**Product**
An articulated, wheeled snake robot for plant inspection, driven by radio. It carries a camera into places that people and ordinary robots can't reach.

**Who needs it, and why**
- A university research group, which will build the robot, inspect plants with it and study its gaits.
- The group repairs and changes it itself, with hand tools.

**Volume and cost**
- 2 robots a year.
- A premium product: ability and easy repair come before price.

**Size and mass**
- Passes through an opening 170 mm wide and 320 mm high.
- Stretched out, no longer than 2.3 m.
- No more than 13 kg.

**Movement**
- 250 mm/s on a level floor; climbs a 15° ramp.
- Crosses a 300 mm gap and climbs a 150 mm step.
- Follows a bend of 200 mm radius.
- Holds two full side-to-side waves along its body at once, for the gait work.

**Seeing and carrying**
- A lit camera view at the front, from 10° down to 80° up.
- A second lit view forward over the body, to watch the front when it is raised.
- 0.2 kg payload at the front camera.

**Power and safety**
- 13.2 V nominal, to suit the group's bench supplies and chargers.
- 1.3 hours on a charge at a mean draw of 95 W.
- Batteries are recharged or changed without taking the running gear apart.
- One stop control on the robot cuts the power to every drive motor; the computers keep running.

**Environment**
- Dry indoor floors, 5 to 35 °C, some dust. No trailing cable.

**The maker**
A university workshop with printers, machine tools, sheet-metal and electronics benches. Outside firms offer casting, moulding, machining, cut and formed sheet, circuit boards and catalogue drives.

---

**How much of itself can one joint hold up?**

The gap and the step decide the joints. At a gap the front has to hang in the air until it lands, and later the rear does the same. I budget 10.7 kg over about 2.06 m, or 51 N per metre, and look for a short module and a strong, light joint.

Each module gets one yaw and one pitch joint, 90.5 mm apart, so modules repeat every 181 mm. The wheels turn about the pitch axis. A separate wheel axle would add a third 90 mm station to each module. Two such modules and the tail would reach 0.736 m behind their joint and load it with 51 × 0.736² / 2 = 14 N m. With the wheels on the pitch axis the same overhang is 0.555 m and needs 7.9 N m. At the front, two modules and the head reach 0.42 m: 4.5 N m, plus 0.8 for the payload.

A bought bus servo with a 225:1 gearbox stalls at 9.1 N m on 13.2 V, so with a full pack it holds two modules at either end. It can't hold three, which need 10.4 N m in front. I take its lasting torque as a fifth of stall, 1.8 N m, so these lifts must be brief. At the gap they are: the rear pair hangs on its joint for about 120 mm of travel, half a second at full speed.

Two body waves need ten yaw joints at five to a wave, so I build ten modules. The last needs no pitch joint, which leaves nine. An eleventh would fit the length but adds a kilogram and no wave.

The 200 mm bend asks 54° of each yaw joint. I allow 65°, where neighbouring tyres, bevelled at their outer edges, pass with about 0.35 mm. The controller stops just short of that, at 64°.

Each joint servo is held by a fork: one cheek on its output disc, the other on a ball-bearing idler disc. The cheeks are 3 mm aluminium 5052-H32. At stall the pitch cheek sees 9100 / 700 = 13 MPa across its window, so stiffness and thread depth set the thickness. Between the cheeks sit ABS frames, printed with the servo's channel open. The case screws tighten on brass sleeves, so the plastic doesn't carry their preload.

**Two wheels, two jobs**

One large battery would have to feed every joint through the trunk cable. A module can draw 12.9 A at its peak, and the trunk's connectors carry 5 A. So every module has its own pack and the trunk carries only signals and ground. The price is eleven packs to charge.

A pack on top of the module would get in the way of folding, but a 100 mm wheel is hollow. The right wheel holds its drive servo and the left one holds the pack. Only the tail axle drives both sides, which makes eleven driven wheels out of twenty. On the 15° ramp they push 27 N of slope and about 5 N of rolling drag: 32 × 0.05 / 11 = 0.15 N m each, against 0.55 lasting. They carry about 56 N, so the tyres need a grip of 0.57, which rubber should give on a clean, dry floor. The one-sided push twists the body by at most 1.5 N m, within the yaw servos' lasting torque.

The drive drum screws straight to the servo's disc, so the servo's own bearing carries the wheel. That bearing allows 30 N. A wheel carries 5 to 6 N on the flat and, by estimate, 28 N as the front rears. The rear lift at a gap is worse: unless the pitch joint ahead takes a share, the eighth axle carries 51 × 0.736² / 2 / 0.181 = 76 N, or 38 N a wheel, which is over the rating. Hard sideways scrubbing may also pass the servo's 15 N axial rating: at a grip of 0.57, a wheel under 28 N scrubs with 16 N. This stays open: either the drum gets a bearing that takes side load, or the controller keeps loaded axles from scrubbing. Against the 38 N, the controller makes the pitch joint ahead take 5 N m in the rear lift, which leaves (51 × 0.736² / 2 − 5) / 0.181 = 49 N, or 24 N a wheel. The front's 28 N is too near 30 for an estimate, so the joint behind must share there too; how much is still to be calculated.

On the left a fixed cup holds the pack, and the rim runs round it on a thin bearing of 63.5 mm bore. The pack measures 46 × 32 mm, 56 mm across its corners, and the cup's bore is 59 mm. Printing alone won't hold a bearing fit, so cup and ring are printed with stock and their seats machined.

The cells are lithium iron phosphate, four in series: 13.2 V nominal and 14.4 V full. The servos allow 14.8 V, and four lithium polymer cells would reach 16.8.

**Head and tail**

A faceted PETG skid leads the head, 2 mm clear of the floor. It lands on the far side of a gap, and its buffers pass knocks into the head frame's walls. A small servo tilts the camera between two arms. The holder's thin webs give a tool no hold, so two bosses on top of it carry M3 inserts, 24 mm apart. They stand behind the lamps and end 4 mm above their ring, which leaves the lens and lamps clear. A tool of 0.2 kg, centred 81 mm out and 35 mm above the line of sight, asks 0.17 N m of 0.55.

The tail unit leans at 64° and holds the main computers, the second camera, a fan and the stop button on a post. The tail clears the floor until its link slopes about 30°; on anything steeper it drags.

**Crossing nineteen joints with cables**

Two trunk cables leave each hub board but the tail's, turn on a 20 mm radius to a guide, and arch freely to a horn near the next axle. About 225 mm lies free and full pitch takes 185. The horn stands inboard of the left tyre, but whether the arch stays off the tyres at every angle has to be tested. The pitch servo's leads pass through a rubber grommet in the yaw cheek. With yaw turned, folding far upward would crush the trunk, so the controller allows less upward fold as yaw grows; how much less is to be measured on the first robot.

The stop button opens a line that holds every hub's servo supply on, so a broken line also stops the motors beyond the break. There are no brakes: a raised front or rear sinks when stopped. That can trap a hand, so the pitch joints that lift either end need brakes that close when the supply is cut and can be released by hand. How many, where they fit when the wheel servo and the pack leave at most 5 mm beside the cheeks, and what they add to both lifts and draw from the packs, has to be worked out.

**Making and building it**

At two robots a year the most numerous printed pieces reach 22, so no injection tool pays. Frames, wheels and covers are printed, mostly in ABS. Cheeks, tail plates and skid brackets are laser-cut, and only the brackets are bent. The 40 tyres a year justify a simple two-part press mould. Servos, bearing, packs, computers and cameras are bought.

Assembly runs from head to tail: servos into frames, cheeks on, then hub boards, with the trunk's ties at their saddles and guides, then controllers and wheels, and last the ties at the horns and rails. A wheel's pack comes out after two lid screws, with the wheel in place. The head and tail packs charge through sockets.

**Against the brief**

- Opening: met, 150 mm wide and 285 mm high over the stop button.
- Length and mass: met as drawn, 2.06 m and 10.7 kg by budget. The brakes, bearings and any bigger packs still to come must stay within the 2.3 kg left.
- Speed: met. The wheels run at 60 rpm unloaded, 314 mm/s, and level rolling takes about 1 % of stall torque.
- Ramp: the torque suffices, but the grip of 0.57 is to be tested on dusty floors.
- Gap: missed as it stands, for want of yaw bearings. The geometry holds. The skid lands 381 mm ahead of the second axle, and the last three axles span 362 mm. The rear lift uses 7.9 of the 9.1 N m that a full pack gives; a part-used one gives less, so the lowest charge for a lift has to be worked out. Unshared, it would put 38 N on a wheel servo's bearing rated for 30; with the joint ahead sharing, it puts 24 N there. It also bends the next yaw joint with 5.5 N m, about 105 N on each disc, where the servo is rated for 40. With the sharing, the yaw joint ahead of the eighth axle gets 51 × 0.645² / 2 − 49 × 0.0905 = 6.2 N m, about 120 N on each disc, three times the rating. Each yaw fork needs bearings of its own to take that bending; their size, and their mass, which adds to the rear lift, have to be worked out. Then the lift is to be tested.
- Step: missed as it stands. The front rears until the skid is about 180 mm up, but with the payload that bends the yaw joint ahead of the second axle with 51 × 0.33² / 2 + 0.65 = 3.4 N m, about 66 N on each disc, also over its rating. The rear lift is again the limit, and both need the same yaw bearings. Then it is to be tested.
- Bend and waves: met by the joints, with 171 mm radius at 64° of yaw, and two waves. The trunk's clearance is to be tested.
- Front view: met, 12° down to 90° up.
- Second view: it looks 26° above level. How much of the body it shows depends on the lens, which must reach more than 26° below its axis to see below level; to be chosen and tested.
- Payload: met. A tool screws to the two inserts on the camera's holder, and by itself takes 0.17 of the tilt servo's lasting 0.55 N m.
- Voltage: met, 13.2 V nominal.
- Running time: to be tested. Fresh packs give 9.6 Ah × 13.2 V = 127 Wh, 1.33 h at 95 W. There is no reserve for ageing or for holding brakes open, and the busiest module's pack ends the run, so bigger packs or a lower draw must be found before release.
- Battery access: met, though nine lids take time.
- Stop: the circuit is laid out for it; to be tested on the first robot. A safe stop with an end raised is missed until the pitch joints have their brakes.
- Environment: met for dry floors and for having no trailing cable. Only the wheel bearings are sealed, so dust and heat are to be tested, as are the packs at 5 °C.
- Hand-tool repair: met; wheels, boards and links are screwed or tied on. A worn tyre is bonded, so it is changed together with its drum or ring.
- Radio: head and tail have radios and aerials; their reach inside a plant is to be tested.
- Cost: not costed.

I haven't yet put the brakes or yaw bearings into the model below. They hold up its release, as do the wheels' side load and the missing reserve of running time, and the load sharing must work before the first gap or step.

design.py (build123d, millimetres) builds the pieces and their assembly, and ends with product, the parts list, where each made piece names the folder of its shop programs. Its other words: bodies: what moves as one, the first standing still; joins: how the copies of a body hold; joints: a tree, each at 0 in the pose drawn; rolls: how it runs on the floor; cables: drawn only; order: each copy with the way it comes from, and how far; show: about six seconds of the product at work; along: threaded on before the wire is fixed; yearly: how many are made in a year; spec: the ratings, loads, sizes and flows of such a product; drives: what moves each axis; tools: tool points with their payload. Part 1 of 4:

FILE: design.py
"""Articulated wheeled snake robot for plant inspection: ten modules, a camera head and a raised tail unit.

In each link's own frame x runs toward the tail, y to the robot's right and z up. Wheel pieces have z along
their axle, measured from the robot's centre plane. Servos have z along their output and their body toward -x.
"""
import functools
import math
from collections import defaultdict
from types import SimpleNamespace

from build123d import *


# ---------------------------------------------------------------- chain and pose
LINK = 90.5  # from one joint axis to the next
WHEEL_R = 50
HALF_WIDTH = 75
YAW_RANGE = 65
PITCH_RANGE = 113
TILT_RANGE = 102
HEADING = 92
YAWS = [-18, -6, 4, 6, -12, -18, -17, 4, 10, -1]
MODULES = len(YAWS)
CAMERA_DIP = 12

# ---------------------------------------------------------------- fits and fastenings
PLAY = 0.3  # round a bought part in a printed pocket
SLIP = 0.15  # on each side of a printed spigot
LEAD = 0.5  # lead-in chamfer
LAYER = 0.2  # of the printed pieces
CLEAR = {2: 2.4, 2.2: 2.6, 2.5: 2.9, 2.9: 3.4, 3: 3.4}  # clearance holes
HEAD_ROOM = {2: 4.4, 2.2: 4.8, 2.5: 5.1, 2.9: 6.2, 3: 6.2}  # counterbores
PILOT = {2.2: 1.8, 2.9: 2.4}  # for thread-forming screws
INSERT_D, INSERT_L, INSERT_HOLE = 4, 4, 5.7
LONG_INSERT_L, LONG_INSERT_HOLE, LID_INSERT_D = 5.7, 7, 3
TIE_W, TIE_T, TIE_LOCK, TIE_SLOT = 2.5, 1, (4.6, 3.5), (3.2, 1.4)  # a cable tie's band and lock, and the slot that it passes
TIE_LOOP, LEAD_LOOP = (11.4, 4.6), (6.4, 4.6)  # the inside of its loop round a rail, and round the pitch servo's leads
BOARD_T = 1.6
VOLTS, FULL_VOLTS = 13.2, 14.4  # four lithium iron phosphate cells, in use and on the charger

# ---------------------------------------------------------------- servos
# Faces of the Dynamixel MX-106R and MX-28R bus servos. Their case screws run into captive nuts, and each disc is drawn
# as one with its hub and centre screw
JOINT = SimpleNamespace(width=40.2, nose=14, tail=51.1, half=23, flange=20, cover=27, corner=6, heel=2, disc=28, face=26,
                        circle=22, screw=2.5, pitch=0.45, pilot=10, shaft=12, hole_x=(-25, -47), hole_y=17.3, plug=(-43, -29))
SMALL = SimpleNamespace(width=35.6, nose=12.5, tail=38.1, half=17.75, flange=14.75, cover=22.4, corner=5, heel=4, disc=22, face=20.75,
                        circle=16, screw=2, pitch=0.4, pilot=8, shaft=9, hole_x=(-13, -30), hole_y=15, plug=(-28, -15))
FLANGE_SCREW, FLANGE_THREAD, FLANGE_GRIP = 2.5, 7, 4
FLANGE_HEAD, LIMITER_D, LIMITER_BORE = (6, 0.5, 1.5), 4, 2.7  # a case screw's flanged head, and the brass sleeve that it is tightened on
DISC_GAP = 0.2  # between disc and case; screws go 2.5 into a disc and stop 0.5 short of the case
DISC_HEAD = (5, 0.5, 1.9)  # a disc screw's captive washer, and the height of both
PILOT_H, STUB_D, STUB_H = 2, 6, 2
SEAM, SEAM_AT = 0.4, 0.4  # width and depth, and the share of the way from the middle to a flange
PLUG_RECESS = (2, 11, 5)  # from and to above the back flange, and depth

# ---------------------------------------------------------------- links
CHEEK_T = 3
CHEEK_IN = JOINT.face
CHEEK_OUT = CHEEK_IN + CHEEK_T
CHEEK_R = 17
SOCKET = JOINT.width / 2 + PLAY
SOCKET_START = LINK - JOINT.tail
SOCKET_END = 72
FRAME_SIDE = CHEEK_IN - 0.7  # what passes between the cheeks of the next link
YAW_CHEEK_END = 41
YAW_CHEEK_SCREWS = [(32, -11), (32, 11)]
PITCH_NOSE, PITCH_WALL, SHOULDER_L, SHOULDER_RAMP = 23, 3, 3, 4
NOSE_BORE = (31, 10, 26)  # x, length and height of the slot across the nose
LEAD_SLOT, LEAD_POCKET, NOSE_TIE_Y = (23.5, 15, 8), 5.5, -9  # the pitch servo's leads: x, length and width of their way down; depth of their pocket
GROMMET_WALL, GROMMET_LIP = 1.5, (1.5, 1.2)  # the slot's rubber lining, and its two lips' width and height
PITCH_CHEEK_END, PITCH_CHEEK_HALF = LINK + JOINT.plug[0], 20  # it ends where the yaw servo's sockets begin
PITCH_CHEEK_SCREWS = [(34, 0), (42.5, -14), (42.5, 14)]
CHEEK_WINDOW = (23, 11, 20)
WHEEL_SCREW_R, WHEEL_EAR = 24, 5.5
YAW_NOSE, YAW_NOSE_HALF, YAW_WALL_END = 27, 1.5, 77
YAW_FLANK = math.tan(math.radians(PITCH_RANGE - 90))  # the nose is a wedge that clears the link ahead
RAIL_FROM, RAIL_IN, RAIL_TOP = 51, 22, 35
PLUG_WINDOW = (16, 9, 5)  # in both walls, for the yaw servo's 12.4 x 4.9 plugs: width, height, and the gable over it
SENSOR_X, SENSOR_SIZE, SENSOR_DEPTH = 54.5, (12, 42), 3.6
TIE_X, TIE_Z = 55, 29  # the slot and groove in each rail

# ---------------------------------------------------------------- hub board and local controller
HUB_SIZE, HUB_X, HUB_CORNER = (36, 57), 73, 2  # 7 clear of the yaw cheek ahead at full pitch
HUB_SCREWS = [(-11.5, -25.3), (-11.5, 25.3)]
HUB_HOLE = 2.4
# The battery and trunk sockets lie flat and are placed by their mouths; the others stand upright
HUB_SOCKETS = {"battery": (-11, -1.6), "ahead": (-1, -27), "behind": (-1, 27), "left pitch": (-1, -6.8), "right pitch": (-1, 6.8),
               "left yaw": (14.8, -20), "right yaw": (14.8, 20), "wheel": (9.2, 20), "controller": (9.2, -21.5), "spare": (9.2, -9.8)}
BATTERY_PLUG, TRUNK_PLUG, PLUG_OUT = (10.2, 21, 5.2), (12.6, 18, 7.4), 8  # XT30 and Micro-Fit 2 x 3, mated, and what stands out of the mouth
TRUNK_PINS, TRUNK_PITCH = ["STOP", "GND", "ON", "GND", "CANL", "CANH"], 3  # the Micro-Fit's lower row, then its upper row
BATTERY_PINS, TRUNK_PEG = (1.9, 5, 13.1), (3, 4.6)  # holes: diameter, pitch, and how far behind the mouth
SOCKET_H, SOCKET_PITCH = 6, 2.5  # the height of JST EH and PicoBlade, and the pitch of JST EH
HUB_TIE_X, HUB_TIE_HOLE, LEAD_SADDLE = 14, 3, (7, 8.6, 12)  # the pitch servo's leads are tied on a saddle beside the yaw axis
TRUNK, SERVO_LEAD, PACK_LEAD, SIGNAL_LEAD = 5, 1.8, 2, 1.2  # diameters of a trunk cable and of one strand of each lead
TRUNK_Z = BOARD_T + TRUNK_PLUG[2] / 2
SADDLE_Y, SADDLE_TIE, SADDLE_Z = (42, 47), 44, (-4, TRUNK_Z - TRUNK / 2)  # the trunk is tied on a saddle beyond each plug's stroke; from the hub
TRUNK_BEND, TRUNK_TURN, TRUNK_RISE = 20, 150, 12  # its fixed bends' radius, how far it turns behind the right saddle, and its slope beyond
GUIDE_L, GUIDE_T = 10, 3.5  # the seats at both ends of the trunk's free arch
HAUNCH_H, HAUNCH_L, KNEE_BACK = 4, 12, 1.5  # under the root of the guide's arm; its knee stands back from the frame's end
GUIDE_Z, HORN_AT, TAIL_HORN_AT = 3, (0, -34, 54), (-21, -21, 54)  # the trunk's middle there: above the hub, and from the next axle
COVER_AT, COVER_SIZE, COVER_WALL = (67, 5), (30, 40, 26), 1.8
CONTROLLER_SIZE, CONTROLLER_HOLE, CONTROLLER_PLUG, FOOT_H = (24, 34), 14, (7.5, 7), 3
COVER_GRIP = 2

# ---------------------------------------------------------------- wheels
RIM_IN, RIM_R, RIM_LIP, LIP_T = 41, 44, 45.5, 1.5
TYRE_END = 70.5
TYRE_CROWN = [(49.2, 47), (WHEEL_R, 56), (49.2, 64.5)]
TYRE_EDGES = (46, 45.3)
GROOVES, GROOVE_W, GROOVE_R = 18, 2, 48.7
DRUM_WALL, DRUM_BEVEL, DRUM_HUB, DRUM_RIBS, RIB_T = 2.5, 3, 13, 6, 2
WHEEL_SERVO_Z = CHEEK_OUT + 3 + SMALL.half  # clears the heads of the disc screws
CRADLE_EAR, CRADLE_WALL, CRADLE_TOP, CRADLE_X = 5, 2.4, 48, (-18, 6, 34)
DISC_ROOM = 28  # round the heads of the disc screws
BEARING_IN, BEARING_OUT, BEARING_W, BEARING_Z, RACE = 31.75, 38.1, 6.35, 52, 2  # thin section 2.5 x 3 x 1/4 inch
CUP_FIT, RING_FIT, SLEEVE_NIP = 0.02, 0.03, 0.1  # on the diameter: play in the still ring, press on the turning one; the sleeve's preload
CUP_R, CUP_FLOOR, CUP_TOP, CUP_BOSS, CUP_WINDOW, CUP_WINDOW_TURN = 29.5, 34, 61, 9, (12, 6.5), 55
PACK_PLUG_AT, PLUG_LEDGE, CUP_GROOVE = (10.7, -19.2, 39.6), 1.2, 3  # the plug's niche, the ledges at its ends, the depth of its lead's groove
RIBBON, RIBBON_X = (10, 0.2, 28), -12
PACK = (46, 32, 37)
PAD, PAD_SQUEEZE = (40, 28, 3), 1
RING_FACE, RING_BORE, RING_SCREWS, RING_SCREW_R = 73, 36.5, 6, 41
LID_R, LID_VENT = 35.5, (15, 2)  # the vent: height above the axle, and diameter
LID_T, LID_FLOOR, SKIRT_L, LID_LUG = 3.5, 2, 2.5, 8
LID_SCREW_R = 28
SLEEVE_SEAT = 66

# ---------------------------------------------------------------- head, from the first yaw axis
HEAD_FRONT, HEAD_TOP, HEAD_ROUND = -96, 48, 6.5
HEAD_WALL_X, HEAD_WALL_TOP, HEAD_BAY = -90, 41, (-88, -53)
HEAD_SLOT, HEAD_SLOT_AT = (3, 8), (0, 24)  # in the front wall, under the lamp
HEAD_STEP = -36.5  # the side walls drop to the hub's rails here
HEAD_CONTROLLER_AT = (-70.5, -2)
SENSOR_LEAD_Y = 10.5
HEAD_PASSAGE = (-81, 6, 10)  # x, z and diameter of the way between the boxes
BOX_REAR, BOX_OUT, BOX_BOTTOM, BOX_WALL = -32, 57, -25, 2
BOX_SCREWS, BOX_GRIP = [(-88, -8), (-37, 16)], 3
SWITCH_AT, SWITCH_D, SWITCH_CASE, SWITCH_BUSH, SWITCH_LEVER, SWITCH_THROW = (-44, 27), 12, (26, 15, 18), 10, 17, 24
NUT_FLATS, NUT_H = 14, 2.5
HEAD_CHARGE_AT = (-46, 29)  # the charging socket in the switch box's rear wall
AERIAL, AERIAL_AT = (14, 7, 30), (57.5, 26)
COMPUTER_SIZE, COMPUTER_HOLE, HEAD_COMPUTER_AT = (30, 65), (11.5, 29), (-59.5, 11.5)  # Raspberry Pi Zero holes
SLIM_PACK, SLIM_PACK_AT = (37, 24, 68), (-60.8, 11.5)
TILT_AT, TILT_POST, TILT_POST_TOP = (-56, 71), 5, 62
ARM_IN, ARM_OUT, ARM_LENGTH, ARM_ROOT, ARM_TIP, ARM_SEAT = 23, 27, 66, 12.5, 9, 23.4  # the lamp stays 10 behind the skid's front
WEB_X, WEB_T, WEB_GAP, WEB_ARCH = 1 - ARM_LENGTH, 1.8, 17, (15, 13)
BARREL_R, BARREL_L, BAR_IN, BAR_HALF, BAR_SCREWS = 12.5, 31, 17, 4, (-5, -13)
CAMERA_BODY, CAMERA_NOSE, CAMERA_FLANGE = (19, 26), (16, 16), 1.5
LIGHT_OUT, LIGHT_IN, LIGHT_EAR, LIGHT_SCREW, SPACER_L, SPACER_D = 29, 17, 2.8, 12, 8, 4
LAMPS, LIGHT_PAD_R = 18, 11.5
TOOL_AT, TOOL_BOSS = (12, -19, -11), 8  # a tool's inserts on top of the camera holder, on both sides of the microphone; their bosses' width
DIFFUSER_H, DIFFUSER_WALL = 6, 0.8
SKID_X, SKID_Z, SKID_WALL, SKID_FACET, SKID_TOP = -110, -9, 2.4, 15, 60
SKID_ROWS = [(10.5, 39, 37, 39), (31.5, 38.5, 37, 39), (50, 37, 37, 37), (65, 34, 36, 31), (HALF_WIDTH, 29, 23, 27)]  # y; reach forward, up and down
SKID_CHEEK_TOP, SKID_CHEEK_HOLES = (-85, -2), [(-92, -16, 14), (-70, -21, 7)]
SKID_PANEL = 0.6  # each end cheek lies this far behind its rim
SKID_HEEL, SKID_RISE, SKID_RIB_X = -45, 4, -70
SKID_BUFFER_TOP = 12
SKID_SCREW, SKID_SEAT, SKID_PAD = (68, 1.5), -136, 6
BRACKET_T, BRACKET_BEND, BRACKET_FRONT, BRACKET_TAB = 2, 2, -128, 72.5
BRACKET_Z, BRACKET_TIP, BRACKET_CORNER = (-22, 7), -5, 2
CLINCH_HOLE = 4.2  # for an M3 clinch nut
BRACKET_SCREWS = [(-37, 2.5), (-37, -3.5), (-37, -9.5), (-90, 2.5)]

# ---------------------------------------------------------------- tail, from the last axle
TAIL_FOOT, TAIL_LEAN = (82, 46), 64
TAIL_NOSE_END, TAIL_PLATE_FRONT = -15, -45
TAIL_NOSE_SCREWS = [(-39, -14), (-39, 14), (-24, 0)]
TAIL_TIE, TAIL_COVER_AT = (44, 22.5), (70, 12)
TAIL_KEEL, TAIL_WAIST = (86, -9), 47.5  # the plate's lower edge rises behind the wheels
TAIL_WINDOWS = [(0, 0, 13), (38, 0, 13), (TAIL_TIE[0], TAIL_TIE[1] - 1, 2)]
# The housing's own x runs up its leaning front face, its z toward the rear.
HOUSING_L, HOUSING_HALF, HOUSING_DEPTH, HOUSING_TOP, HOUSING_WALL = 146, 55, 54, 18, 2.4
HOUSING_OPEN = HOUSING_L - (HOUSING_DEPTH - HOUSING_TOP)
LUG_L, LUG_T, LUG_DEPTH, LUG_SCREWS, HOUSING_FOOT = 14, 7, 39, (9, 35), 6
BACK_DEPTH, BACK_WALL, BACK_SCREW = 20, 2, (41, 49)
BACK_HEEL, HEEL_WALL = 28, 5  # the back's lower end slopes away, and is thick enough to slide over a stair's edge
TAIL_CAMERA_AT = (21, -22)
INLET_AT, INLET_RIM, INLET_D = (38, 12), (33, 2), 27.6
INLET_BARS, INLET_PITCH = 3, 7
FAN, FAN_HOLES, FAN_HUB, FAN_STRUT = (30, 30, 10), (24, 3.2), 16, 1.8
TAIL_HUB_AT, TAIL_RAIL = (26, 5, 44), (31, 10, 4)  # the rails' end, and their depth at root and tip
TAIL_MASTER_AT, TAIL_COMPUTER_AT, BOSS_H = (66.5, 3.5), (40.5, 36, 21.6), 5
STICK, STICK_AT, STICK_TIES = (37, 103, 12), (118.5, 0, 5.4), (-20, 20)
USB, ADAPTER, ADAPTER_Y, STICK_FEED_Y = (12, 4.5, 9), (24, 16, 8), 38, 8  # USB A plug; where the USB and supply sockets lie
MICRO_USB, FEED_PLUG = (6.9, 1.9, 5), (14, 10.6, 7)  # micro USB B: the supply plug's nose, and its body
TAIL_PACK, TAIL_PACK_AT, PACK_BAY_H = (44, 36, 64), (70, -34.3), (44, 12)
PANEL_Z, MAIN_SWITCH_Y, CHARGE_Y, JACK_D, JACK_L, JACK_FLATS = 44, 8, -18, 8, 13, 10  # on the sloping roof
VENT, VENT_Z, VENT_YS = (26, 2.4), 32, (-47, -42, -37, -32, 27, 32, 37, 42, 47)
TRUNK_PORT, FOOT_PORT = 14, (24, 30)  # notches that the back closes: width; width and sill
POST_L, POST_HALF, BUTTON_D, BUTTON_H = 54, 10, 22, 9
PUSH_L, STOP_STROKE, MAIN_STROKE = 24, 3, 2  # a push switch's length behind its panel
RADOME_Y, RADOME_W, RADOME_STEP, RADOME_H, RADOME_SPIGOT = 29.5, 27, 5, (27, 57), (22, 11, 5)
STRIP = (16, 1, 45)

UP, DOWN = (Align.CENTER, Align.CENTER, Align.MIN), (Align.CENTER, Align.CENTER, Align.MAX)
CUT = Mode.SUBTRACT
X, Y, Z = Vector(1, 0, 0), Vector(0, 1, 0), Vector(0, 0, 1)
SIDES = (-1, 1)


# ================================================================ features
def block(xs, ys, zs, mode=Mode.ADD):
    """A box between two values of each coordinate."""
    with Locations((sum(xs) / 2, sum(ys) / 2, sum(zs) / 2)):
        Box(abs(xs[1] - xs[0]), abs(ys[1] - ys[0]), abs(zs[1] - zs[0]), mode=mode)


def about(half, centre=0):
    return centre - half, centre + half


def holes(points, out, d, depth, lead=0):
    """Holes that enter a face which looks along out, with a lead-in."""
    with Locations(*[Plane(p, z_dir=out) for p in points]):
        Cylinder(d / 2, depth, align=DOWN, mode=CUT)
        if lead:
            Cone(d / 2, d / 2 + lead, lead, align=DOWN, mode=CUT)


def counterbored(points, out, d, room, sunk, depth, bridged):
    """bridged: a slot and a square, one layer each, let the counterbore's floor print overhead."""
    holes(points, out, d, depth)
    holes(points, out, room, sunk)
    if bridged:
        with Locations(*[Plane(p, z_dir=out).offset(-sunk) for p in points]):
            Box(math.sqrt(room ** 2 - d ** 2) - 0.1, d + 0.1, LAYER, align=DOWN, mode=CUT)
            Box(d + 0.1, d + 0.1, 2 * LAYER, align=DOWN, mode=CUT)


def screw_holes(points, out, size, sunk, depth, bridged=False):
    """Clearance holes with a counterbore for the head."""
    counterbored(points, out, CLEAR[size], HEAD_ROOM[size], sunk, depth, bridged)


def case_screw_holes(points, out, depth):
    """For a servo's case screws: the seat of the sleeve, and room for the flanged head."""
    counterbored(points, out, LIMITER_D, FLANGE_HEAD[0] + LEAD, depth - FLANGE_GRIP, depth, True)


def posts(points, way, d, height):
    with Locations(*[Plane(p, z_dir=way) for p in points]):
        Cylinder(d / 2, height, align=UP)


def mouth(centre, out, lengthwise, length, width):
    """The lead-in of a rectangular pocket."""
    face = Plane(centre, x_dir=lengthwise, z_dir=out)
    rims = [face.offset(-LEAD) * Wire.make_rect(length, width), face * Wire.make_rect(length + 2 * LEAD, width + 2 * LEAD)]
    add(Solid.make_loft(rims, ruled=True), mode=CUT)


def outline(points, plane=Plane.XY):
    return plane * Face(Wire.make_polygon(points))


def mirrored(half):
    """An outline from its upper half."""
    return [*half, *[(u, -v) for u, v in reversed(half)]]


def across(points, ys, mode=Mode.ADD):
    """An outline in x and z, extruded between two values of y."""
    extrude(outline(points, Plane.XZ.offset(-ys[0])), amount=ys[1] - ys[0], dir=Y, mode=mode)


def along(points, xs, mode=Mode.ADD):
    """An outline in y and z, extruded between two values of x."""
    extrude(outline(points, Plane.YZ.offset(min(xs))), amount=abs(xs[1] - xs[0]), dir=X, mode=mode)


def upright(points, zs, mode=Mode.ADD):
    """An outline in x and y, extruded between two values of z."""
    extrude(outline(points, Plane.XY.offset(zs[0])), amount=zs[1] - zs[0], dir=Z, mode=mode)


def turned(points, mode=Mode.ADD):
    """An outline in radius and z, revolved."""
    revolve(outline(points, Plane.XZ), Axis.Z, mode=mode)


def circle_of(radius, count, start=0):
    turns = [math.radians(start + 360 * k / count) for k in range(count)]
    return [(radius * math.cos(t), radius * math.sin(t)) for t in turns]


def at_z(points, z):
    return [(x, y, z) for x, y in points]


def at_y(points, y):
    return [(x, y, z) for x, z in points]


def disc_screws(servo, count=8):
    """An output disc takes all eight screws, an idler every second one."""
    return circle_of(servo.circle / 2, count, 45)


def flange_holes(servo, axis_x=0, way=1):
    return [(axis_x + way * x, s * servo.hole_y) for x in servo.hole_x for s in SIDES]


WHEEL_SCREWS = [(0, s * WHEEL_SCREW_R) for s in SIDES]
LID_SCREWS = [(s * LID_SCREW_R, 0) for s in SIDES]
LIGHT_PADS = [circle_of(LIGHT_PAD_R, 1, 90 + s * 180 / LAMPS)[0] for s in SIDES]  # plus and minus
LIGHT_SCREWS = [(a * LIGHT_SCREW, b * LIGHT_SCREW) for a in SIDES for b in SIDES]
TOOL_SCREWS = [(s * TOOL_AT[0], *TOOL_AT[1:]) for s in SIDES]
CONTROLLER_SCREWS = [(0, s * CONTROLLER_HOLE) for s in SIDES]
COMPUTER_SCREWS = [(s * COMPUTER_HOLE[0], s * COMPUTER_HOLE[1]) for s in SIDES]
COVER_SCREWS = [(COVER_AT[0], COVER_AT[1] + y) for _, y in CONTROLLER_SCREWS]
SENSOR_SCREWS = [(0, s * JOINT.hole_y) for s in SIDES]
HUB_TIE_HOLES = [(HUB_TIE_X, s * (LEAD_LOOP[1] + HUB_TIE_HOLE / 2) / 2) for s in SIDES]
MODULE_TOP = FOOT_H + BOARD_T
LIGHT_Z = CAMERA_FLANGE + SPACER_L
BEARING_END = BEARING_Z + BEARING_W
SLEEVE_R = BEARING_IN + RACE
TAIL_PLANE = Plane((TAIL_FOOT[0], 0, TAIL_FOOT[1]), x_dir=X.rotate(Axis.Y, -TAIL_LEAN), z_dir=X.rotate(Axis.Y, 90 - TAIL_LEAN))
TAIL_COVER_SCREWS = [(TAIL_COVER_AT[0], TAIL_COVER_AT[1] + y) for _, y in CONTROLLER_SCREWS]
FAN_SCREWS = [(s * FAN_HOLES[0] / 2, -s * FAN_HOLES[0] / 2) for s in SIDES]
ROOF = Plane((HOUSING_L + HOUSING_TOP - PANEL_Z, 0, PANEL_Z), x_dir=X - Z, z_dir=X + Z)
CUP_SEAT, RING_SEAT = BEARING_IN - CUP_FIT / 2, BEARING_OUT - RING_FIT / 2
DRUM_SEAT = WHEEL_SERVO_Z + SMALL.face + DRUM_WALL
BACK_FLOOR = HOUSING_DEPTH + BACK_DEPTH - BACK_WALL
# From the hub: the centre of the trunk's turn behind the right saddle, and the guide where it ends, with x along the trunk
TURN_AT = (HUB_SOCKETS["behind"][0] + TRUNK_BEND, SADDLE_TIE, GUIDE_Z)
GUIDE = Pos(TURN_AT) * Rot(0, 0, 90 - TRUNK_TURN) * Pos(0, TRUNK_BEND, 0) * Rot(0, -TRUNK_RISE, 0)


def shifted(points, by, turn=False):
    """Hole patterns about a centre; turn: a quarter turn."""
    return [(by[0] - y, by[1] + x) if turn else (by[0] + x, by[1] + y) for x, y in points]


def on_tail(x, z):
    """A point of the housing's side view in the tail link's side view."""
    point = TAIL_PLANE.from_local_coords((x, 0, z))
    return point.X, point.Z


TAIL_LUG_SCREWS = [on_tail(-LUG_L / 2, z) for z in LUG_SCREWS]


# ================================================================ links
def trunk_seat(frame):
    """The trunk's two cables lie on it side by side, along x of frame; a tie passes down both sides and under it."""
    top, low, band, side = -TRUNK / 2, -TRUNK / 2 - GUIDE_T, about(TIE_SLOT[0] / 2), TRUNK + TIE_SLOT[1]
    with BuildPart(mode=Mode.PRIVATE) as seat:
        block(about(GUIDE_L / 2), about(TRUNK), (low, top))
        fillet(seat.edges().filter_by(Axis.Y).group_by(Axis.Z)[-1] + seat.edges().filter_by(Axis.Z), 2)
    with Locations(frame):
        block(about(GUIDE_L), about(TRUNK), (low, TRUNK), CUT)
        block(about(GUIDE_L), about(TRUNK + TIE_LOCK[1] + PLAY), (top, TRUNK), CUT)
        block(band, about(side), (low - TIE_SLOT[1], top), CUT)
        add(seat.part)


def yaw_fork_nose(end, ys):
    """The front of a link that the two yaw cheeks hold; their ends butt against its shoulders."""
    shoulder = YAW_CHEEK_END + SHOULDER_L
    side = SOCKET + PITCH_WALL
    across(mirrored([(PITCH_NOSE, CHEEK_IN), (YAW_CHEEK_END, CHEEK_IN), (YAW_CHEEK_END, CHEEK_OUT - LEAD), (YAW_CHEEK_END + LEAD, CHEEK_OUT),
                     (shoulder, CHEEK_OUT), (shoulder + SHOULDER_RAMP, side), (end, side)]), ys)
    # the left corner clears the controller cover at full yaw
    upright([(PITCH_NOSE, -CHEEK_R), (YAW_CHEEK_END, -CHEEK_IN), (PITCH_NOSE, -CHEEK_IN)], about(CHEEK_OUT), CUT)
    x, length, height = NOSE_BORE
    with BuildSketch(Plane.XZ) as slot, Locations((x, 0)):
        SlotOverall(height, length, rotation=90)
    extrude(slot.sketch, amount=CHEEK_OUT, both=True, mode=CUT)
    for s in SIDES:
        holes(at_z(YAW_CHEEK_SCREWS, s * CHEEK_IN), s * Z, INSERT_D, LONG_INSERT_HOLE)


def make_pitch_frame():
    """From a yaw fork to the pitch servo, which lies in its channel."""
    with BuildPart() as frame:
        yaw_fork_nose(SOCKET_END, (-JOINT.flange, FRAME_SIDE))
        block((SOCKET_START, SOCKET_END), (-JOINT.flange, JOINT.flange), about(SOCKET), CUT)
        block((SOCKET_START, SOCKET_END), (0, JOINT.half + PLAY), about(JOINT.cover / 2 + PLAY), CUT)
        mouth((SOCKET_END, -JOINT.flange, 0), -Y, X, 2 * (SOCKET_END - SOCKET_START), 2 * SOCKET)
        # the servo's two leads come down through the nose and lie in a pocket, below the faces that the next link folds on to
        x, length, height = NOSE_BORE
        sockets, side = (LINK + JOINT.plug[0], LINK + JOINT.plug[1]), SOCKET + PITCH_WALL
        half = LEAD_SLOT[2] / 2
        upright([(PITCH_NOSE, PITCH_NOSE - x - half), (x, -half), (x, half), (PITCH_NOSE, half)], (height / 2 - length / 2, CHEEK_IN), CUT)
        lip, thickness = (size + PLAY for size in GROMMET_LIP)
        block(about(LEAD_SLOT[1] / 2 + lip, LEAD_SLOT[0]), about(half + lip), (CHEEK_IN - thickness, CHEEK_IN), CUT)  # room for the grommet
        across(mirrored([(x - length / 2, height / 2 - 3), (SOCKET_START - 2, side), (sockets[1], side)]), (-JOINT.flange, LEAD_POCKET - JOINT.flange), CUT)
        block(sockets, (-JOINT.flange, PLUG_RECESS[1] - JOINT.flange), about(CHEEK_OUT), CUT)
        block((PITCH_NOSE, PITCH_NOSE + TIE_SLOT[1]), about(TIE_SLOT[0] / 2, NOSE_TIE_Y), about(LEAD_LOOP[1] / 2), CUT)
        for s in SIDES:
            block((PITCH_NOSE, x), about(TIE_SLOT[0] / 2, NOSE_TIE_Y), (s * LEAD_LOOP[1] / 2, s * (LEAD_LOOP[1] / 2 + TIE_SLOT[1])), CUT)
        case_screw_holes(at_y(flange_holes(JOINT, LINK), FRAME_SIDE), Y, FRAME_SIDE - JOINT.flange)
    return frame.part


def yaw_servo_bed(axis_x, saddles):
    """Channel for a yaw servo, with the sensor's recess under it, and over it the hub's seat and the trunk's saddles."""
    shift = axis_x - LINK
    start, end, walls, hub_x = SOCKET_START + shift, SOCKET_END + shift, YAW_WALL_END + shift, HUB_X + shift
    block((start, walls), about(SOCKET), (-JOINT.flange, RAIL_TOP), CUT)
    block((hub_x - HUB_SIZE[0] / 2, walls), about(RAIL_IN), (FRAME_SIDE, RAIL_TOP), CUT)
    block((end, walls), about(SOCKET), (-CHEEK_OUT, 0), CUT)
    block((start, end), about(JOINT.cover / 2 + PLAY), (-JOINT.half - PLAY, 0), CUT)
    mouth((walls, 0, 0), X, Y, 2 * SOCKET, 2 * RAIL_TOP)
    case_screw_holes(at_z(flange_holes(JOINT, axis_x), -CHEEK_OUT), -Z, CHEEK_OUT - JOINT.flange)
    window, sill = axis_x + JOINT.plug[0], PLUG_RECESS[0] - JOINT.flange
    width, height, gable = PLUG_WINDOW
    across(shifted([(0, 0), (width, 0), (width, height), (width - gable, height + gable), (gable, height + gable), (0, height)], (window, sill)), about(CHEEK_OUT), CUT)
    sensor_x, roof = SENSOR_X + shift, SENSOR_DEPTH - CHEEK_OUT
    block(about(SENSOR_SIZE[0] / 2 + PLAY, sensor_x), about(SENSOR_SIZE[1] / 2 + PLAY), (-CHEEK_OUT, roof), CUT)
    holes(at_z(shifted(SENSOR_SCREWS, (sensor_x, 0)), roof), -Z, PILOT[2.2], -roof - JOINT.flange)
    holes(at_z(shifted(HUB_SCREWS, (hub_x, 0)), RAIL_TOP), Z, PILOT[2.2], 7, PLAY)
    (x, y), (inner, outer), (low, top) = HUB_SOCKETS["behind"], SADDLE_Y, (RAIL_TOP + z for z in SADDLE_Z)
    block(about(TRUNK_PEG[0], hub_x + x), about(y - TRUNK_PEG[1] + TRUNK_PEG[0]), (RAIL_TOP - TRUNK_PEG[0], RAIL_TOP), CUT)  # for the sockets' pegs
    lip = SADDLE_TIE + TIE_SLOT[0] / 2
    saddle = [(CHEEK_OUT, CHEEK_IN), (CHEEK_OUT + low - CHEEK_IN, low), (lip, low), (lip, low - TIE_T), (outer, low - TIE_T), (outer, top - LEAD),
              (outer - LEAD, top), (inner, top), (inner, RAIL_TOP), (CHEEK_OUT, RAIL_TOP)]
    for s in saddles:
        along([(s * u, z) for u, z in saddle], about(TRUNK, hub_x + x))
    # an arm from the right saddle carries the guide that sends the trunk inward, away from the next right tyre
    guide, root = Pos(hub_x, 0, RAIL_TOP) * GUIDE, hub_x + x + TRUNK
    tips = [(guide * Pos(s * (GUIDE_L / 2 - LEAD), 2 - TRUNK, -TRUNK)).position for s in SIDES]
    haunch, front, beyond = low - HAUNCH_H, hub_x + x - TRUNK, guide.position + (X + Y) * GUIDE_L
    block((front, root), (CHEEK_OUT, inner), (haunch, low))
    along([(CHEEK_OUT, haunch + CHEEK_OUT - inner), (inner, haunch), (CHEEK_OUT, haunch)], (front, root - KNEE_BACK))  # a knee to the wall
    upright([(root, CHEEK_OUT), (root + TRUNK, CHEEK_OUT), *[(p.X, p.Y) for p in tips[::-1]], (root, inner)], (haunch, top))
    upright([(root, RAIL_IN), (root + TRUNK, CHEEK_OUT), (root, CHEEK_OUT)], (haunch, RAIL_TOP))  # a gusset to the rail, under the hub
    across([(root, haunch), (root + HAUNCH_L, low), (beyond.X, low), (beyond.X, haunch)], (RAIL_IN, beyond.Y), CUT)  # the next link swings under the arm
    across([(root, RAIL_TOP), (root + top - RAIL_TOP, top), (root, top)], (CHEEK_OUT, outer), CUT)  # clears the plug's side
    trunk_seat(guide)


def make_yaw_frame():
    """From a pitch fork to the yaw servo; it carries the hub board, the controller and the floor sensor."""
    flank = lambda z: YAW_NOSE + (z - YAW_NOSE_HALF) * YAW_FLANK
    with BuildPart() as frame:
        across([(YAW_NOSE, -YAW_NOSE_HALF), (flank(CHEEK_OUT), -CHEEK_OUT), (YAW_WALL_END, -CHEEK_OUT), (YAW_WALL_END, FRAME_SIDE),
                (flank(FRAME_SIDE), FRAME_SIDE), (YAW_NOSE, YAW_NOSE_HALF)], about(CHEEK_OUT))
        for s in SIDES:
            block((0, PITCH_CHEEK_END), (s * CHEEK_IN, s * CHEEK_OUT), about(CHEEK_OUT), CUT)
            block((RAIL_FROM, YAW_WALL_END), (s * RAIL_IN, s * CHEEK_OUT), (FRAME_SIDE, RAIL_TOP))
        yaw_servo_bed(LINK, SIDES)
        for s in SIDES:
            holes(at_y(PITCH_CHEEK_SCREWS, s * CHEEK_IN), s * Y, INSERT_D, INSERT_HOLE)
            for zs in ((TIE_Z - TIE_SLOT[1], TIE_Z), (TIE_Z + TIE_LOOP[1], RAIL_TOP)):
                block(about(TIE_SLOT[0] / 2, TIE_X), (s * RAIL_IN, s * CHEEK_OUT), zs, CUT)
        holes(at_y(COVER_SCREWS, -CHEEK_OUT), -Y, PILOT[2.2], CHEEK_OUT - SOCKET, PLAY)
        block(about(2, SENSOR_X + 3), (-CHEEK_OUT, 0), (-CHEEK_OUT, SENSOR_DEPTH - CHEEK_OUT), CUT)  # groove for the sensor's lead
    return frame.part


def make_yaw_cheek():
    with BuildPart() as cheek:
        with BuildSketch():
            Circle(CHEEK_R)
            Rectangle(YAW_CHEEK_END, 2 * CHEEK_R, align=(Align.MIN, Align.CENTER))
            fillet(vertices().group_by(Axis.X)[-1], 1)
            Circle(JOINT.pilot / 2 + 0.1, mode=CUT)
            with Locations((LEAD_SLOT[0], 0)):  # a servo's plug passes here while the slit grommet is out
                SlotOverall(*LEAD_SLOT[1:], mode=CUT)
        extrude(amount=CHEEK_T)
        holes(at_z(disc_screws(JOINT), CHEEK_T), Z, CLEAR[JOINT.screw], CHEEK_T)
        holes(at_z(YAW_CHEEK_SCREWS, CHEEK_T), Z, CLEAR[3], CHEEK_T)
    return cheek.part


def make_pitch_cheek():
    """Its two ears are tapped for the cradle or the battery cup."""
    ear = WHEEL_SCREW_R + WHEEL_EAR
    with BuildPart() as cheek:
        with BuildSketch():
            Polygon(*mirrored([(-CHEEK_R, CHEEK_R / 2), (-WHEEL_EAR, ear), (WHEEL_EAR, ear), (CHEEK_R, PITCH_CHEEK_HALF), (PITCH_CHEEK_END, PITCH_CHEEK_HALF)])[::-1], align=None)
            fillet(vertices(), 4)
            Circle(JOINT.pilot / 2 + 0.1, mode=CUT)
            with Locations((CHEEK_WINDOW[0], 0)):
                RectangleRounded(*CHEEK_WINDOW[1:], 4, mode=CUT)
        extrude(amount=CHEEK_T)
        holes(at_z(disc_screws(JOINT), CHEEK_T), Z, CLEAR[JOINT.screw], CHEEK_T)
        holes(at_z(PITCH_CHEEK_SCREWS, CHEEK_T), Z, CLEAR[3], CHEEK_T)
        holes(at_z(WHEEL_SCREWS, CHEEK_T), Z, 3, CHEEK_T)
    return cheek.part


def make_controller_cover():
    length, height, depth = COVER_SIZE
    with BuildPart() as cover:
        with BuildSketch():
            RectangleRounded(length, height, 3)
        extrude(amount=depth)
        chamfer(cover.edges().group_by(Axis.Z)[-1], 1.2)
        with BuildSketch():
            RectangleRounded(length - 2 * COVER_WALL, height - 2 * COVER_WALL, 1.2)
        extrude(amount=depth - COVER_WALL, mode=CUT)
        posts(at_z(CONTROLLER_SCREWS, MODULE_TOP), Z, 9, depth - MODULE_TOP - COVER_WALL)
        screw_holes(at_z(CONTROLLER_SCREWS, depth), Z, 2.2, depth - MODULE_TOP - COVER_GRIP, depth)
        block(about(3, CONTROLLER_PLUG[0]), about(height / 2), (0, CONTROLLER_PLUG[1] + 2.5), CUT)  # notches for the leads
    return cover.part


def make_lead_saddle():
    """Lifts the pitch servo's leads off the hub. Their tie lies in its two grooves and straps it to the board."""
    (length, width, height), waist = LEAD_SADDLE, LEAD_LOOP[1] / 2
    with BuildPart() as saddle:
        Box(length, width, height, align=UP)
        fillet(saddle.edges().filter_by(Axis.Y).group_by(Axis.Z)[-1], 1.5)
        for s in SIDES:
            block(about(TIE_W / 2 + SLIP), (s * waist, s * width / 2), (0, height), CUT)
            block(about(length / 2), (s * waist, s * width / 2), (height - 2, height), CUT)  # room for the tie's lock
    return saddle.part


def make_hub_board():
    with BuildPart() as board:
        with BuildSketch():
            RectangleRounded(*HUB_SIZE, HUB_CORNER)
            with Locations(*HUB_SCREWS):
                Circle(HUB_HOLE / 2, mode=CUT)
            (x, y), (d, pitch, behind) = HUB_SOCKETS["battery"], BATTERY_PINS
            with Locations((x, y + behind)), GridLocations(pitch, 0, 2, 1):
                Circle(d / 2, mode=CUT)
            (x, y), (d, behind) = HUB_SOCKETS["behind"], TRUNK_PEG
            with Locations(*[(x, s * (y - behind)) for s in SIDES]):
                Circle(d / 2, mode=CUT)
            with Locations(*HUB_TIE_HOLES):
                Circle(HUB_TIE_HOLE / 2, mode=CUT)
        extrude(amount=BOARD_T)
    return board.part


# ================================================================ wheels
def make_tyre():
    bore, start = RIM_R + 0.03, RIM_IN + LIP_T
    with BuildPart() as tyre:
        with BuildSketch(Plane.XZ):
            with BuildLine():
                Polyline(TYRE_CROWN[0], (TYRE_EDGES[0], start), (bore, start), (bore, TYRE_END), (TYRE_EDGES[1], TYRE_END), TYRE_CROWN[2])
                ThreePointArc(*TYRE_CROWN)
            make_face()
        revolve(axis=Axis.Z)
        with PolarLocations(GROOVE_R + GROOVE_W * 0.6, GROOVES, 360 / GROOVES / 2):
            Cylinder(GROOVE_W * 0.6, TYRE_END, align=UP, mode=CUT)
    return tyre.part


def make_drive_drum():
    """Hollow: the wheel servo lies inside it, so the tread stands between the servo's own bearings. They bear 30 N; a wheel takes 6 N, and 28 N as the front rears."""
    bore, disc, floor = RIM_R - DRUM_WALL, WHEEL_SERVO_Z + SMALL.face, HALF_WIDTH - DRUM_WALL
    with BuildPart() as drum:
        turned([(0, disc), (DRUM_HUB, disc), (DRUM_HUB + floor - disc, floor), (bore - 2, floor), (bore, floor - 2), (bore, RIM_IN + LEAD), (bore + LEAD, RIM_IN),
                (RIM_LIP, RIM_IN), (RIM_LIP, RIM_IN + PLAY), (RIM_R, RIM_IN + LIP_T + PLAY), (RIM_R, HALF_WIDTH - DRUM_BEVEL), (bore, HALF_WIDTH), (0, HALF_WIDTH)])
        with Locations((0, 0, disc)), PolarLocations((DRUM_HUB + bore) / 2, DRUM_RIBS):
            Box(bore - DRUM_HUB + 1, RIB_T, floor - disc, align=UP)
        holes([(0, 0, disc)], -Z, SMALL.pilot + 0.2, PILOT_H + PLAY, LEAD)
        screw_holes(at_z(disc_screws(SMALL), HALF_WIDTH), Z, SMALL.screw, HALF_WIDTH - DRUM_SEAT, HALF_WIDTH - disc)
    return drum.part


def make_cradle():
    """Holds a wheel servo on the axle, outside the pitch cheek."""
    front, wall_from, rear = CRADLE_X
    seat, inner = WHEEL_SERVO_Z - SMALL.flange, SMALL.width / 2 + PLAY
    outer, ear = inner + CRADLE_WALL, WHEEL_SCREW_R + WHEEL_EAR
    with BuildPart() as cradle:
        with BuildSketch(Plane.XY.offset(CHEEK_OUT)):
            Polygon(*mirrored([(front, CHEEK_R / 2), (-WHEEL_EAR, ear), (WHEEL_EAR, ear), (CHEEK_R, outer), (rear, outer)])[::-1], align=None)
            fillet(vertices(), 2)
        extrude(amount=seat - CHEEK_OUT)
        for s in SIDES:
            upright([(wall_from, s * (inner)), (wall_from, s * outer), (rear - 2, s * outer), (rear - 2, s * inner)], (seat, CRADLE_TOP))
        mouth((0, 0, CRADLE_TOP), Z, X, 2 * rear, 2 * inner)
        block((-SMALL.plug[1] - LEAD, -SMALL.plug[0] + LEAD), about(ear), (seat, CRADLE_TOP), CUT)  # gaps for the 12.4 wide plug
        block((-SMALL.nose - PLAY, rear), about(SMALL.cover / 2 + PLAY), (WHEEL_SERVO_Z - SMALL.half - PLAY, seat), CUT)
        block((rear - 4, rear), about(5), (CHEEK_OUT, seat), CUT)  # clears a cheek screw
        holes([(0, 0, seat)], Z, DISC_ROOM, seat - CHEEK_OUT)
        case_screw_holes(at_z(flange_holes(SMALL, way=-1), CHEEK_OUT), -Z, seat - CHEEK_OUT)
        screw_holes(at_z(WHEEL_SCREWS, seat), Z, 3, seat - CHEEK_OUT - CRADLE_EAR, seat - CHEEK_OUT)
    return cradle.part


def make_battery_cup():
    """Stands still inside the free wheel; its outside is the bearing's seat. It ends just short of the sleeve, which so presses on the bearing."""
    top, (x, y, z) = CUP_TOP - SLEEVE_NIP, PACK_PLUG_AT
    niche, groove, bay = about(BATTERY_PLUG[0] / 2 + PLAY, x), about(BATTERY_PLUG[0] / 2 - PLUG_LEDGE, x), PACK[1] / 2 + LEAD
    back, sill = y - BATTERY_PLUG[2] / 2 - PLAY, CUP_FLOOR - CUP_GROOVE
    with BuildPart() as cup:
        turned([(DISC_ROOM / 2, CHEEK_OUT), (BEARING_IN - 3 * LEAD, CHEEK_OUT), (BEARING_IN, CHEEK_OUT + 4 * LEAD), (BEARING_IN, BEARING_Z - 2 - RACE * 1.2),
                (SLEEVE_R, BEARING_Z - 2), (SLEEVE_R, BEARING_Z), (CUP_SEAT, BEARING_Z), (CUP_SEAT, top - LEAD), (CUP_SEAT - LEAD, top),
                (CUP_R, top), (CUP_R, CUP_FLOOR), (DISC_ROOM / 2, CUP_FLOOR)])
        for s in SIDES:
            block((-CUP_BOSS / 2, niche[0]), (s * bay, s * CUP_R), (CUP_FLOOR, top))
            for t in SIDES:  # ribs at the pack's ends
                block((s * (PACK[0] / 2 + LEAD), s * (CUP_R - 1.2)), about(RIB_T / 2, t * 10), (CUP_FLOOR, CUP_TOP - 2))
        in_wall = lambda u: (u, -math.sqrt((CUP_R + 1.2) ** 2 - u ** 2))
        upright([(niche[0], -bay), in_wall(niche[0]), in_wall(niche[1] + RIB_T), (niche[1] + RIB_T, -bay)], (CUP_FLOOR, top))
        fillet(cup.edges().filter_by(Axis.Z).filter_by(lambda e: abs(math.hypot(e.center().X, e.center().Y) - CUP_R) < 0.01 and abs(e.center().Y) > 1), 1)
        # the mated plug stands in a niche that the pack closes; its lead crosses the floor, and so is long enough to bring it out of the wheel
        block(niche, (back, -bay), (z, top), CUT)
        block(groove, (back, bay + CUP_GROOVE), (sill, z), CUT)
        mouth((0, 0, top), Z, X, PACK[0], PACK[1] + 2 * LEAD)
        holes(at_z(WHEEL_SCREWS, top), Z, CLEAR[3] + PLAY, top - CHEEK_OUT, PLAY)
        with Locations(Rot(0, 0, CUP_WINDOW_TURN)):  # the lead to the hub passes here, with its plug
            block((bay + CUP_GROOVE, SLEEVE_R), about(CUP_WINDOW[0] / 2), (sill, CUP_FLOOR + CUP_WINDOW[1]), CUT)
        # a horn holds the trunk over the pitch axis, inboard of the turning tyre
        u, v, w = HORN_AT
        roots = [(u + s * GUIDE_L, -in_wall(u + s * GUIDE_L)[1]) for s in (-1, 0, 1)]
        neck = w - TRUNK / 2 - GUIDE_T
        upright([*roots, (u + GUIDE_L / 2, neck), (u - GUIDE_L / 2, neck)], about(TRUNK, -v))
        trunk_seat(Pos(u, w, -v) * Rot(-90, 0, 0))
    return cup.part


def make_clamp_sleeve():
    """Keeps the bearing's inner ring on the cup, roofs the plug's niche, and carries the lid's inserts."""
    top, bore = HALF_WIDTH - LID_T, BEARING_IN + SLIP
    with BuildPart() as sleeve:
        turned([(bore + PLAY, BEARING_END), (SLEEVE_R, BEARING_END), (SLEEVE_R, top - LEAD), (SLEEVE_R - LEAD, top), (CUP_R, top), (CUP_R, CUP_TOP),
                (bore, CUP_TOP), (bore, BEARING_END + PLAY)])
        for s in SIDES:
            block(about(CUP_BOSS / 2 + 0.5), (s * (WHEEL_SCREW_R - 5), s * CUP_R), (CUP_TOP, top))
            block((s * (PACK[0] / 2 + LEAD), s * CUP_R), about(LID_LUG / 2), (CUP_TOP, top))
        end = PACK_PLUG_AT[0] + BATTERY_PLUG[0] / 2
        block((end - PLUG_LEDGE, end + PLAY + RIB_T), (3 - CUP_R, -PACK[1] / 2 - 2 * LEAD), (CUP_TOP, top))
        screw_holes(at_z(WHEEL_SCREWS, top), Z, 3, top - SLEEVE_SEAT, top - CUP_TOP, True)
        holes(at_z(LID_SCREWS, top), Z, LID_INSERT_D, top - CUP_TOP)
    return sleeve.part


def make_battery_lid():
    """Two screws hold it, so the pack comes out while the wheel stays on."""
    bore, under = SLEEVE_R + SLIP, HALF_WIDTH - LID_T
    rim = under - SKIRT_L
    with BuildPart() as lid:
        turned([(0, under), (bore, under), (bore, rim + PLAY), (bore + PLAY, rim), (LID_R, rim),
                (LID_R, HALF_WIDTH - LEAD), (LID_R - LEAD, HALF_WIDTH), (0, HALF_WIDTH)])
        block(about(PACK[0] / 2 + LEAD), about(PACK[1] / 2 + LEAD), (under, HALF_WIDTH - LID_FLOOR), CUT)  # room for the pad
        screw_holes(at_z(LID_SCREWS, HALF_WIDTH), Z, 2, LID_FLOOR, LID_T)
        holes([(0, LID_VENT[0], HALF_WIDTH)], Z, LID_VENT[1], LID_FLOOR)
    return lid.part


def make_free_ring():
    """The turning rim of a battery wheel."""
    shoulder, skirt = BEARING_OUT - RACE + 0.2, RIM_R - DRUM_WALL
    with BuildPart() as ring:
        turned([(skirt, RIM_IN), (RIM_LIP, RIM_IN), (RIM_LIP, RIM_IN + LIP_T), (RIM_R, RIM_IN + LIP_T), (RIM_R, TYRE_END - LEAD), (RIM_R - LEAD, TYRE_END),
                (RING_SEAT + LEAD, TYRE_END), (RING_SEAT, TYRE_END - LEAD), (RING_SEAT, BEARING_Z), (shoulder, BEARING_Z), (shoulder, BEARING_Z - 2),
                (skirt, BEARING_Z - 8)])
        holes(at_z(circle_of(RING_SCREW_R, RING_SCREWS), TYRE_END), Z, PILOT[2.2], 9)
    return ring.part


def make_retainer():
    """The ring that shows round the lid; its spigot keeps the bearing's outer ring in its seat."""
    spigot = BEARING_OUT - SLIP
    with BuildPart() as retainer:
        turned([(RING_BORE, BEARING_END), (spigot - PLAY, BEARING_END), (spigot, BEARING_END + PLAY), (spigot, TYRE_END), (RIM_R, TYRE_END),
                (RIM_R, RING_FACE - LEAD), (RIM_R - LEAD, RING_FACE), (RING_BORE, RING_FACE)])
        holes(at_z(circle_of(RING_SCREW_R, RING_SCREWS), RING_FACE), Z, CLEAR[2.2], RING_FACE - TYRE_END)
    return retainer.part


def make_foam_pad():
    with BuildPart() as pad:
        with BuildSketch():
            RectangleRounded(*PAD[:2], 3)
        extrude(amount=PAD[2])
    return pad.part

# ================================================================ head
def make_head_frame():
    rear, foot = YAW_WALL_END - LINK, TILT_AT[1] - SMALL.tail - PLAY
    with BuildPart() as frame:
        across([(HEAD_FRONT, -CHEEK_OUT), (rear, -CHEEK_OUT), (rear, RAIL_TOP), (HEAD_STEP, RAIL_TOP), (HEAD_STEP, HEAD_TOP), (HEAD_FRONT, HEAD_TOP)], about(CHEEK_OUT))
        block((HEAD_WALL_X, rear), about(RAIL_IN), (HEAD_WALL_TOP, HEAD_TOP), CUT)
        block((HEAD_FRONT, HEAD_WALL_X), about(RAIL_IN), (-JOINT.flange, HEAD_TOP), CUT)
        fillet(frame.edges().filter_by(Axis.X).group_by(Axis.Z)[-1].filter_by(lambda e: abs(e.center().Y) < CHEEK_IN), HEAD_ROUND)
        block((HEAD_BAY[0], rear), about(RAIL_IN), (foot, HEAD_TOP), CUT)
        block(HEAD_BAY, about(RAIL_IN), (-JOINT.flange, foot), CUT)  # bay for the controller
        block((HEAD_WALL_X, HEAD_BAY[0]), *[about(size / 2, at) for size, at in zip(HEAD_SLOT, HEAD_SLOT_AT)], CUT)
        yaw_servo_bed(0, [1])
        # four posts for the tilt servo
        seat = SMALL.flange + TILT_POST
        post = [(SMALL.flange, foot), (RAIL_IN, foot - 8), (RAIL_IN + 1, foot - 8), (RAIL_IN + 1, HEAD_TOP), (seat, HEAD_TOP + 5),
                (seat, TILT_POST_TOP), (SMALL.flange + LEAD, TILT_POST_TOP), (SMALL.flange, TILT_POST_TOP - LEAD)]
        for side in SIDES:
            for s in SIDES:
                xs = (TILT_AT[0] + s * (SMALL.cover / 2 + PLAY), TILT_AT[0] + s * (SMALL.hole_y + 4))
                along([(side * y, z) for y, z in post], xs)
            screw_holes(at_y(shifted(flange_holes(SMALL), TILT_AT, True), side * CHEEK_OUT), side * Y, FLANGE_SCREW, CHEEK_OUT - seat, CHEEK_OUT - SMALL.flange)
        holes(at_z(shifted(CONTROLLER_SCREWS, HEAD_CONTROLLER_AT, True), -JOINT.flange), Z, PILOT[2.2], 7, PLAY)
        holes([(HEAD_PASSAGE[0], CHEEK_OUT, HEAD_PASSAGE[1])], Y, HEAD_PASSAGE[2], 2 * CHEEK_OUT)
        # the floor sensor's lead runs forward in a groove and up into the bay
        block((HEAD_BAY[1], SENSOR_X - LINK), about(2, SENSOR_LEAD_Y), (-CHEEK_OUT, SENSOR_DEPTH - CHEEK_OUT), CUT)
        block((HEAD_BAY[1] - 4, HEAD_BAY[1] + 3), about(2, SENSOR_LEAD_Y), (-CHEEK_OUT, -JOINT.flange), CUT)
        holes(at_y(shifted(COMPUTER_SCREWS, HEAD_COMPUTER_AT), -CHEEK_OUT), -Y, PILOT[2.2], 6, PLAY)
        for s in SIDES:
            holes(at_y(BOX_SCREWS, s * CHEEK_OUT), s * Y, PILOT[2.9], CHEEK_OUT - RAIL_IN, PLAY)
    return frame.part


def head_box(side):
    """A side box of the head, open toward the frame."""
    inner, outer, wall = side * CHEEK_OUT, side * BOX_OUT, side * (BOX_OUT - BOX_WALL)
    with BuildPart() as box:
        block((HEAD_FRONT, BOX_REAR), (inner, outer), (BOX_BOTTOM, HEAD_TOP))
        chamfer(box.edges().group_by(Axis.Y)[-(side > 0)], 0.8)
        block((HEAD_FRONT + BOX_WALL, BOX_REAR - BOX_WALL), (inner, wall), (BOX_BOTTOM + BOX_WALL, HEAD_TOP - BOX_WALL), CUT)
        for x, z in BRACKET_SCREWS:
            block(about(4.2, x), (wall, side * (BOX_OUT - 7)), about(3.5, z))
        posts(at_y(BOX_SCREWS, inner), side * Y, 9.4, BOX_OUT - BOX_WALL - CHEEK_OUT)
        screw_holes(at_y(BOX_SCREWS, outer), side * Y, 2.9, BOX_OUT - CHEEK_OUT - BOX_GRIP, BOX_OUT - CHEEK_OUT, True)
        holes(at_y(BRACKET_SCREWS, outer), side * Y, PILOT[2.2], 7)
        block((BOX_REAR - BOX_WALL, BOX_REAR), (inner, side * (CHEEK_OUT + 18)), (RAIL_TOP + 1, HEAD_TOP - BOX_WALL), CUT)  # leads pass here
    return box.part


def make_switch_box():
    """Holds the head's switch, its charging socket and its image computer."""
    with BuildPart() as box:
        add(head_box(-1))
        holes([(HEAD_FRONT, *SWITCH_AT)], -X, SWITCH_D + PLAY, BOX_WALL)
        holes([(BOX_REAR, *HEAD_CHARGE_AT)], X, JACK_D + PLAY, BOX_WALL)
    return box.part


def make_battery_box():
    """Holds the head's pack between two ribs and the screw bosses, and the aerial in its front corner."""
    (x, z), (length, _, height) = SLIM_PACK_AT, SLIM_PACK
    wall = BOX_OUT - BOX_WALL
    with BuildPart() as box:
        add(head_box(1))
        front = x - length / 2 - PLAY
        rib = [(front, wall), (front, CHEEK_OUT + 12 + LEAD), (front - LEAD, CHEEK_OUT + 12), (front - RIB_T, CHEEK_OUT + 12), (front - RIB_T, wall)]
        for s in SIDES:
            upright(rib, sorted((z + s * height / 4, z + s * (height / 2 + 1))))
        seat = AERIAL_AT[0] - AERIAL[1] / 2
        block((HEAD_FRONT, HEAD_FRONT + AERIAL[0] + BOX_WALL), (seat - BOX_WALL, wall), about(AERIAL[2] / 2 + BOX_WALL, AERIAL_AT[1]))
        block((HEAD_FRONT, HEAD_FRONT + AERIAL[0]), (seat, BOX_OUT), about(AERIAL[2] / 2 + PLAY, AERIAL_AT[1]), CUT)
        holes([(HEAD_FRONT + AERIAL[0] / 2, seat, AERIAL_AT[1])], Y, 4, BOX_WALL)
    return box.part


def skid_arc(row, inset=0):
    """The skid's side view at one row, from its top edge round the front to its heel."""
    front, up, down = (reach - inset for reach in row[1:])
    turns = [math.radians(a) for a in range(SKID_TOP, -91, -SKID_FACET)]
    return [*[(SKID_X - front * math.cos(t), SKID_Z + (up if t > 0 else down) * math.sin(t)) for t in turns], (SKID_HEEL, SKID_Z - down + SKID_RISE)]


def skid_loft(section):
    rows = sorted((s * row[0], row) for row in SKID_ROWS for s in SIDES)
    return Solid.make_loft([outline(section(row), Plane.XZ.offset(-y)).outer_wire() for y, row in rows], ruled=True)


def make_skid():
    """The faceted nose: it slides over the floor in place of front wheels."""
    y, z = SKID_SCREW
    with BuildPart() as skid:
        for s in SIDES:
            upright([(BRACKET_FRONT, s * HALF_WIDTH), (BRACKET_FRONT, s * (y - SKID_PAD)), (BRACKET_FRONT - 20, s * (y - SKID_PAD - 20)), (BRACKET_FRONT - 20, s * HALF_WIDTH)],
                    about(SKID_PAD, z))
        block(about(SKID_WALL / 2, SKID_RIB_X), about(HALF_WIDTH), (-WHEEL_R, -CHEEK_OUT))  # bears on the head frame
        for s in SIDES:  # buffers lead a knock into the frame's side walls
            block((2 * SKID_X, HEAD_FRONT), (s * (CHEEK_IN - SKID_WALL), s * CHEEK_IN), (-WHEEL_R, SKID_BUFFER_TOP))
        add(skid_loft(lambda row: skid_arc(row, SKID_WALL / 2)), mode=Mode.INTERSECT)
        add(skid_loft(lambda row: skid_arc(row) + skid_arc(row, SKID_WALL)[::-1]))
        for s in SIDES:
            across([*skid_arc(SKID_ROWS[-1], SKID_WALL / 3), SKID_CHEEK_TOP], sorted((s * HALF_WIDTH, s * (HALF_WIDTH - BOX_WALL))))
            panel = outline([*skid_arc(SKID_ROWS[-1]), SKID_CHEEK_TOP], Plane.XZ.offset(-s * HALF_WIDTH)).outer_wire().offset_2d(-SKID_WALL, Kind.INTERSECTION)
            extrude(Face(panel), amount=SKID_PANEL, dir=-s * Y, mode=CUT)
            for hole_x, hole_z, d in SKID_CHEEK_HOLES:
                holes([(hole_x, s * HALF_WIDTH, hole_z)], s * Y, d, BOX_WALL)
        start = SKID_X - SKID_ROWS[0][1]
        screw_holes([(start, s * y, z) for s in SIDES], -X, 3, SKID_SEAT - start, BRACKET_FRONT - start)
    return skid.part
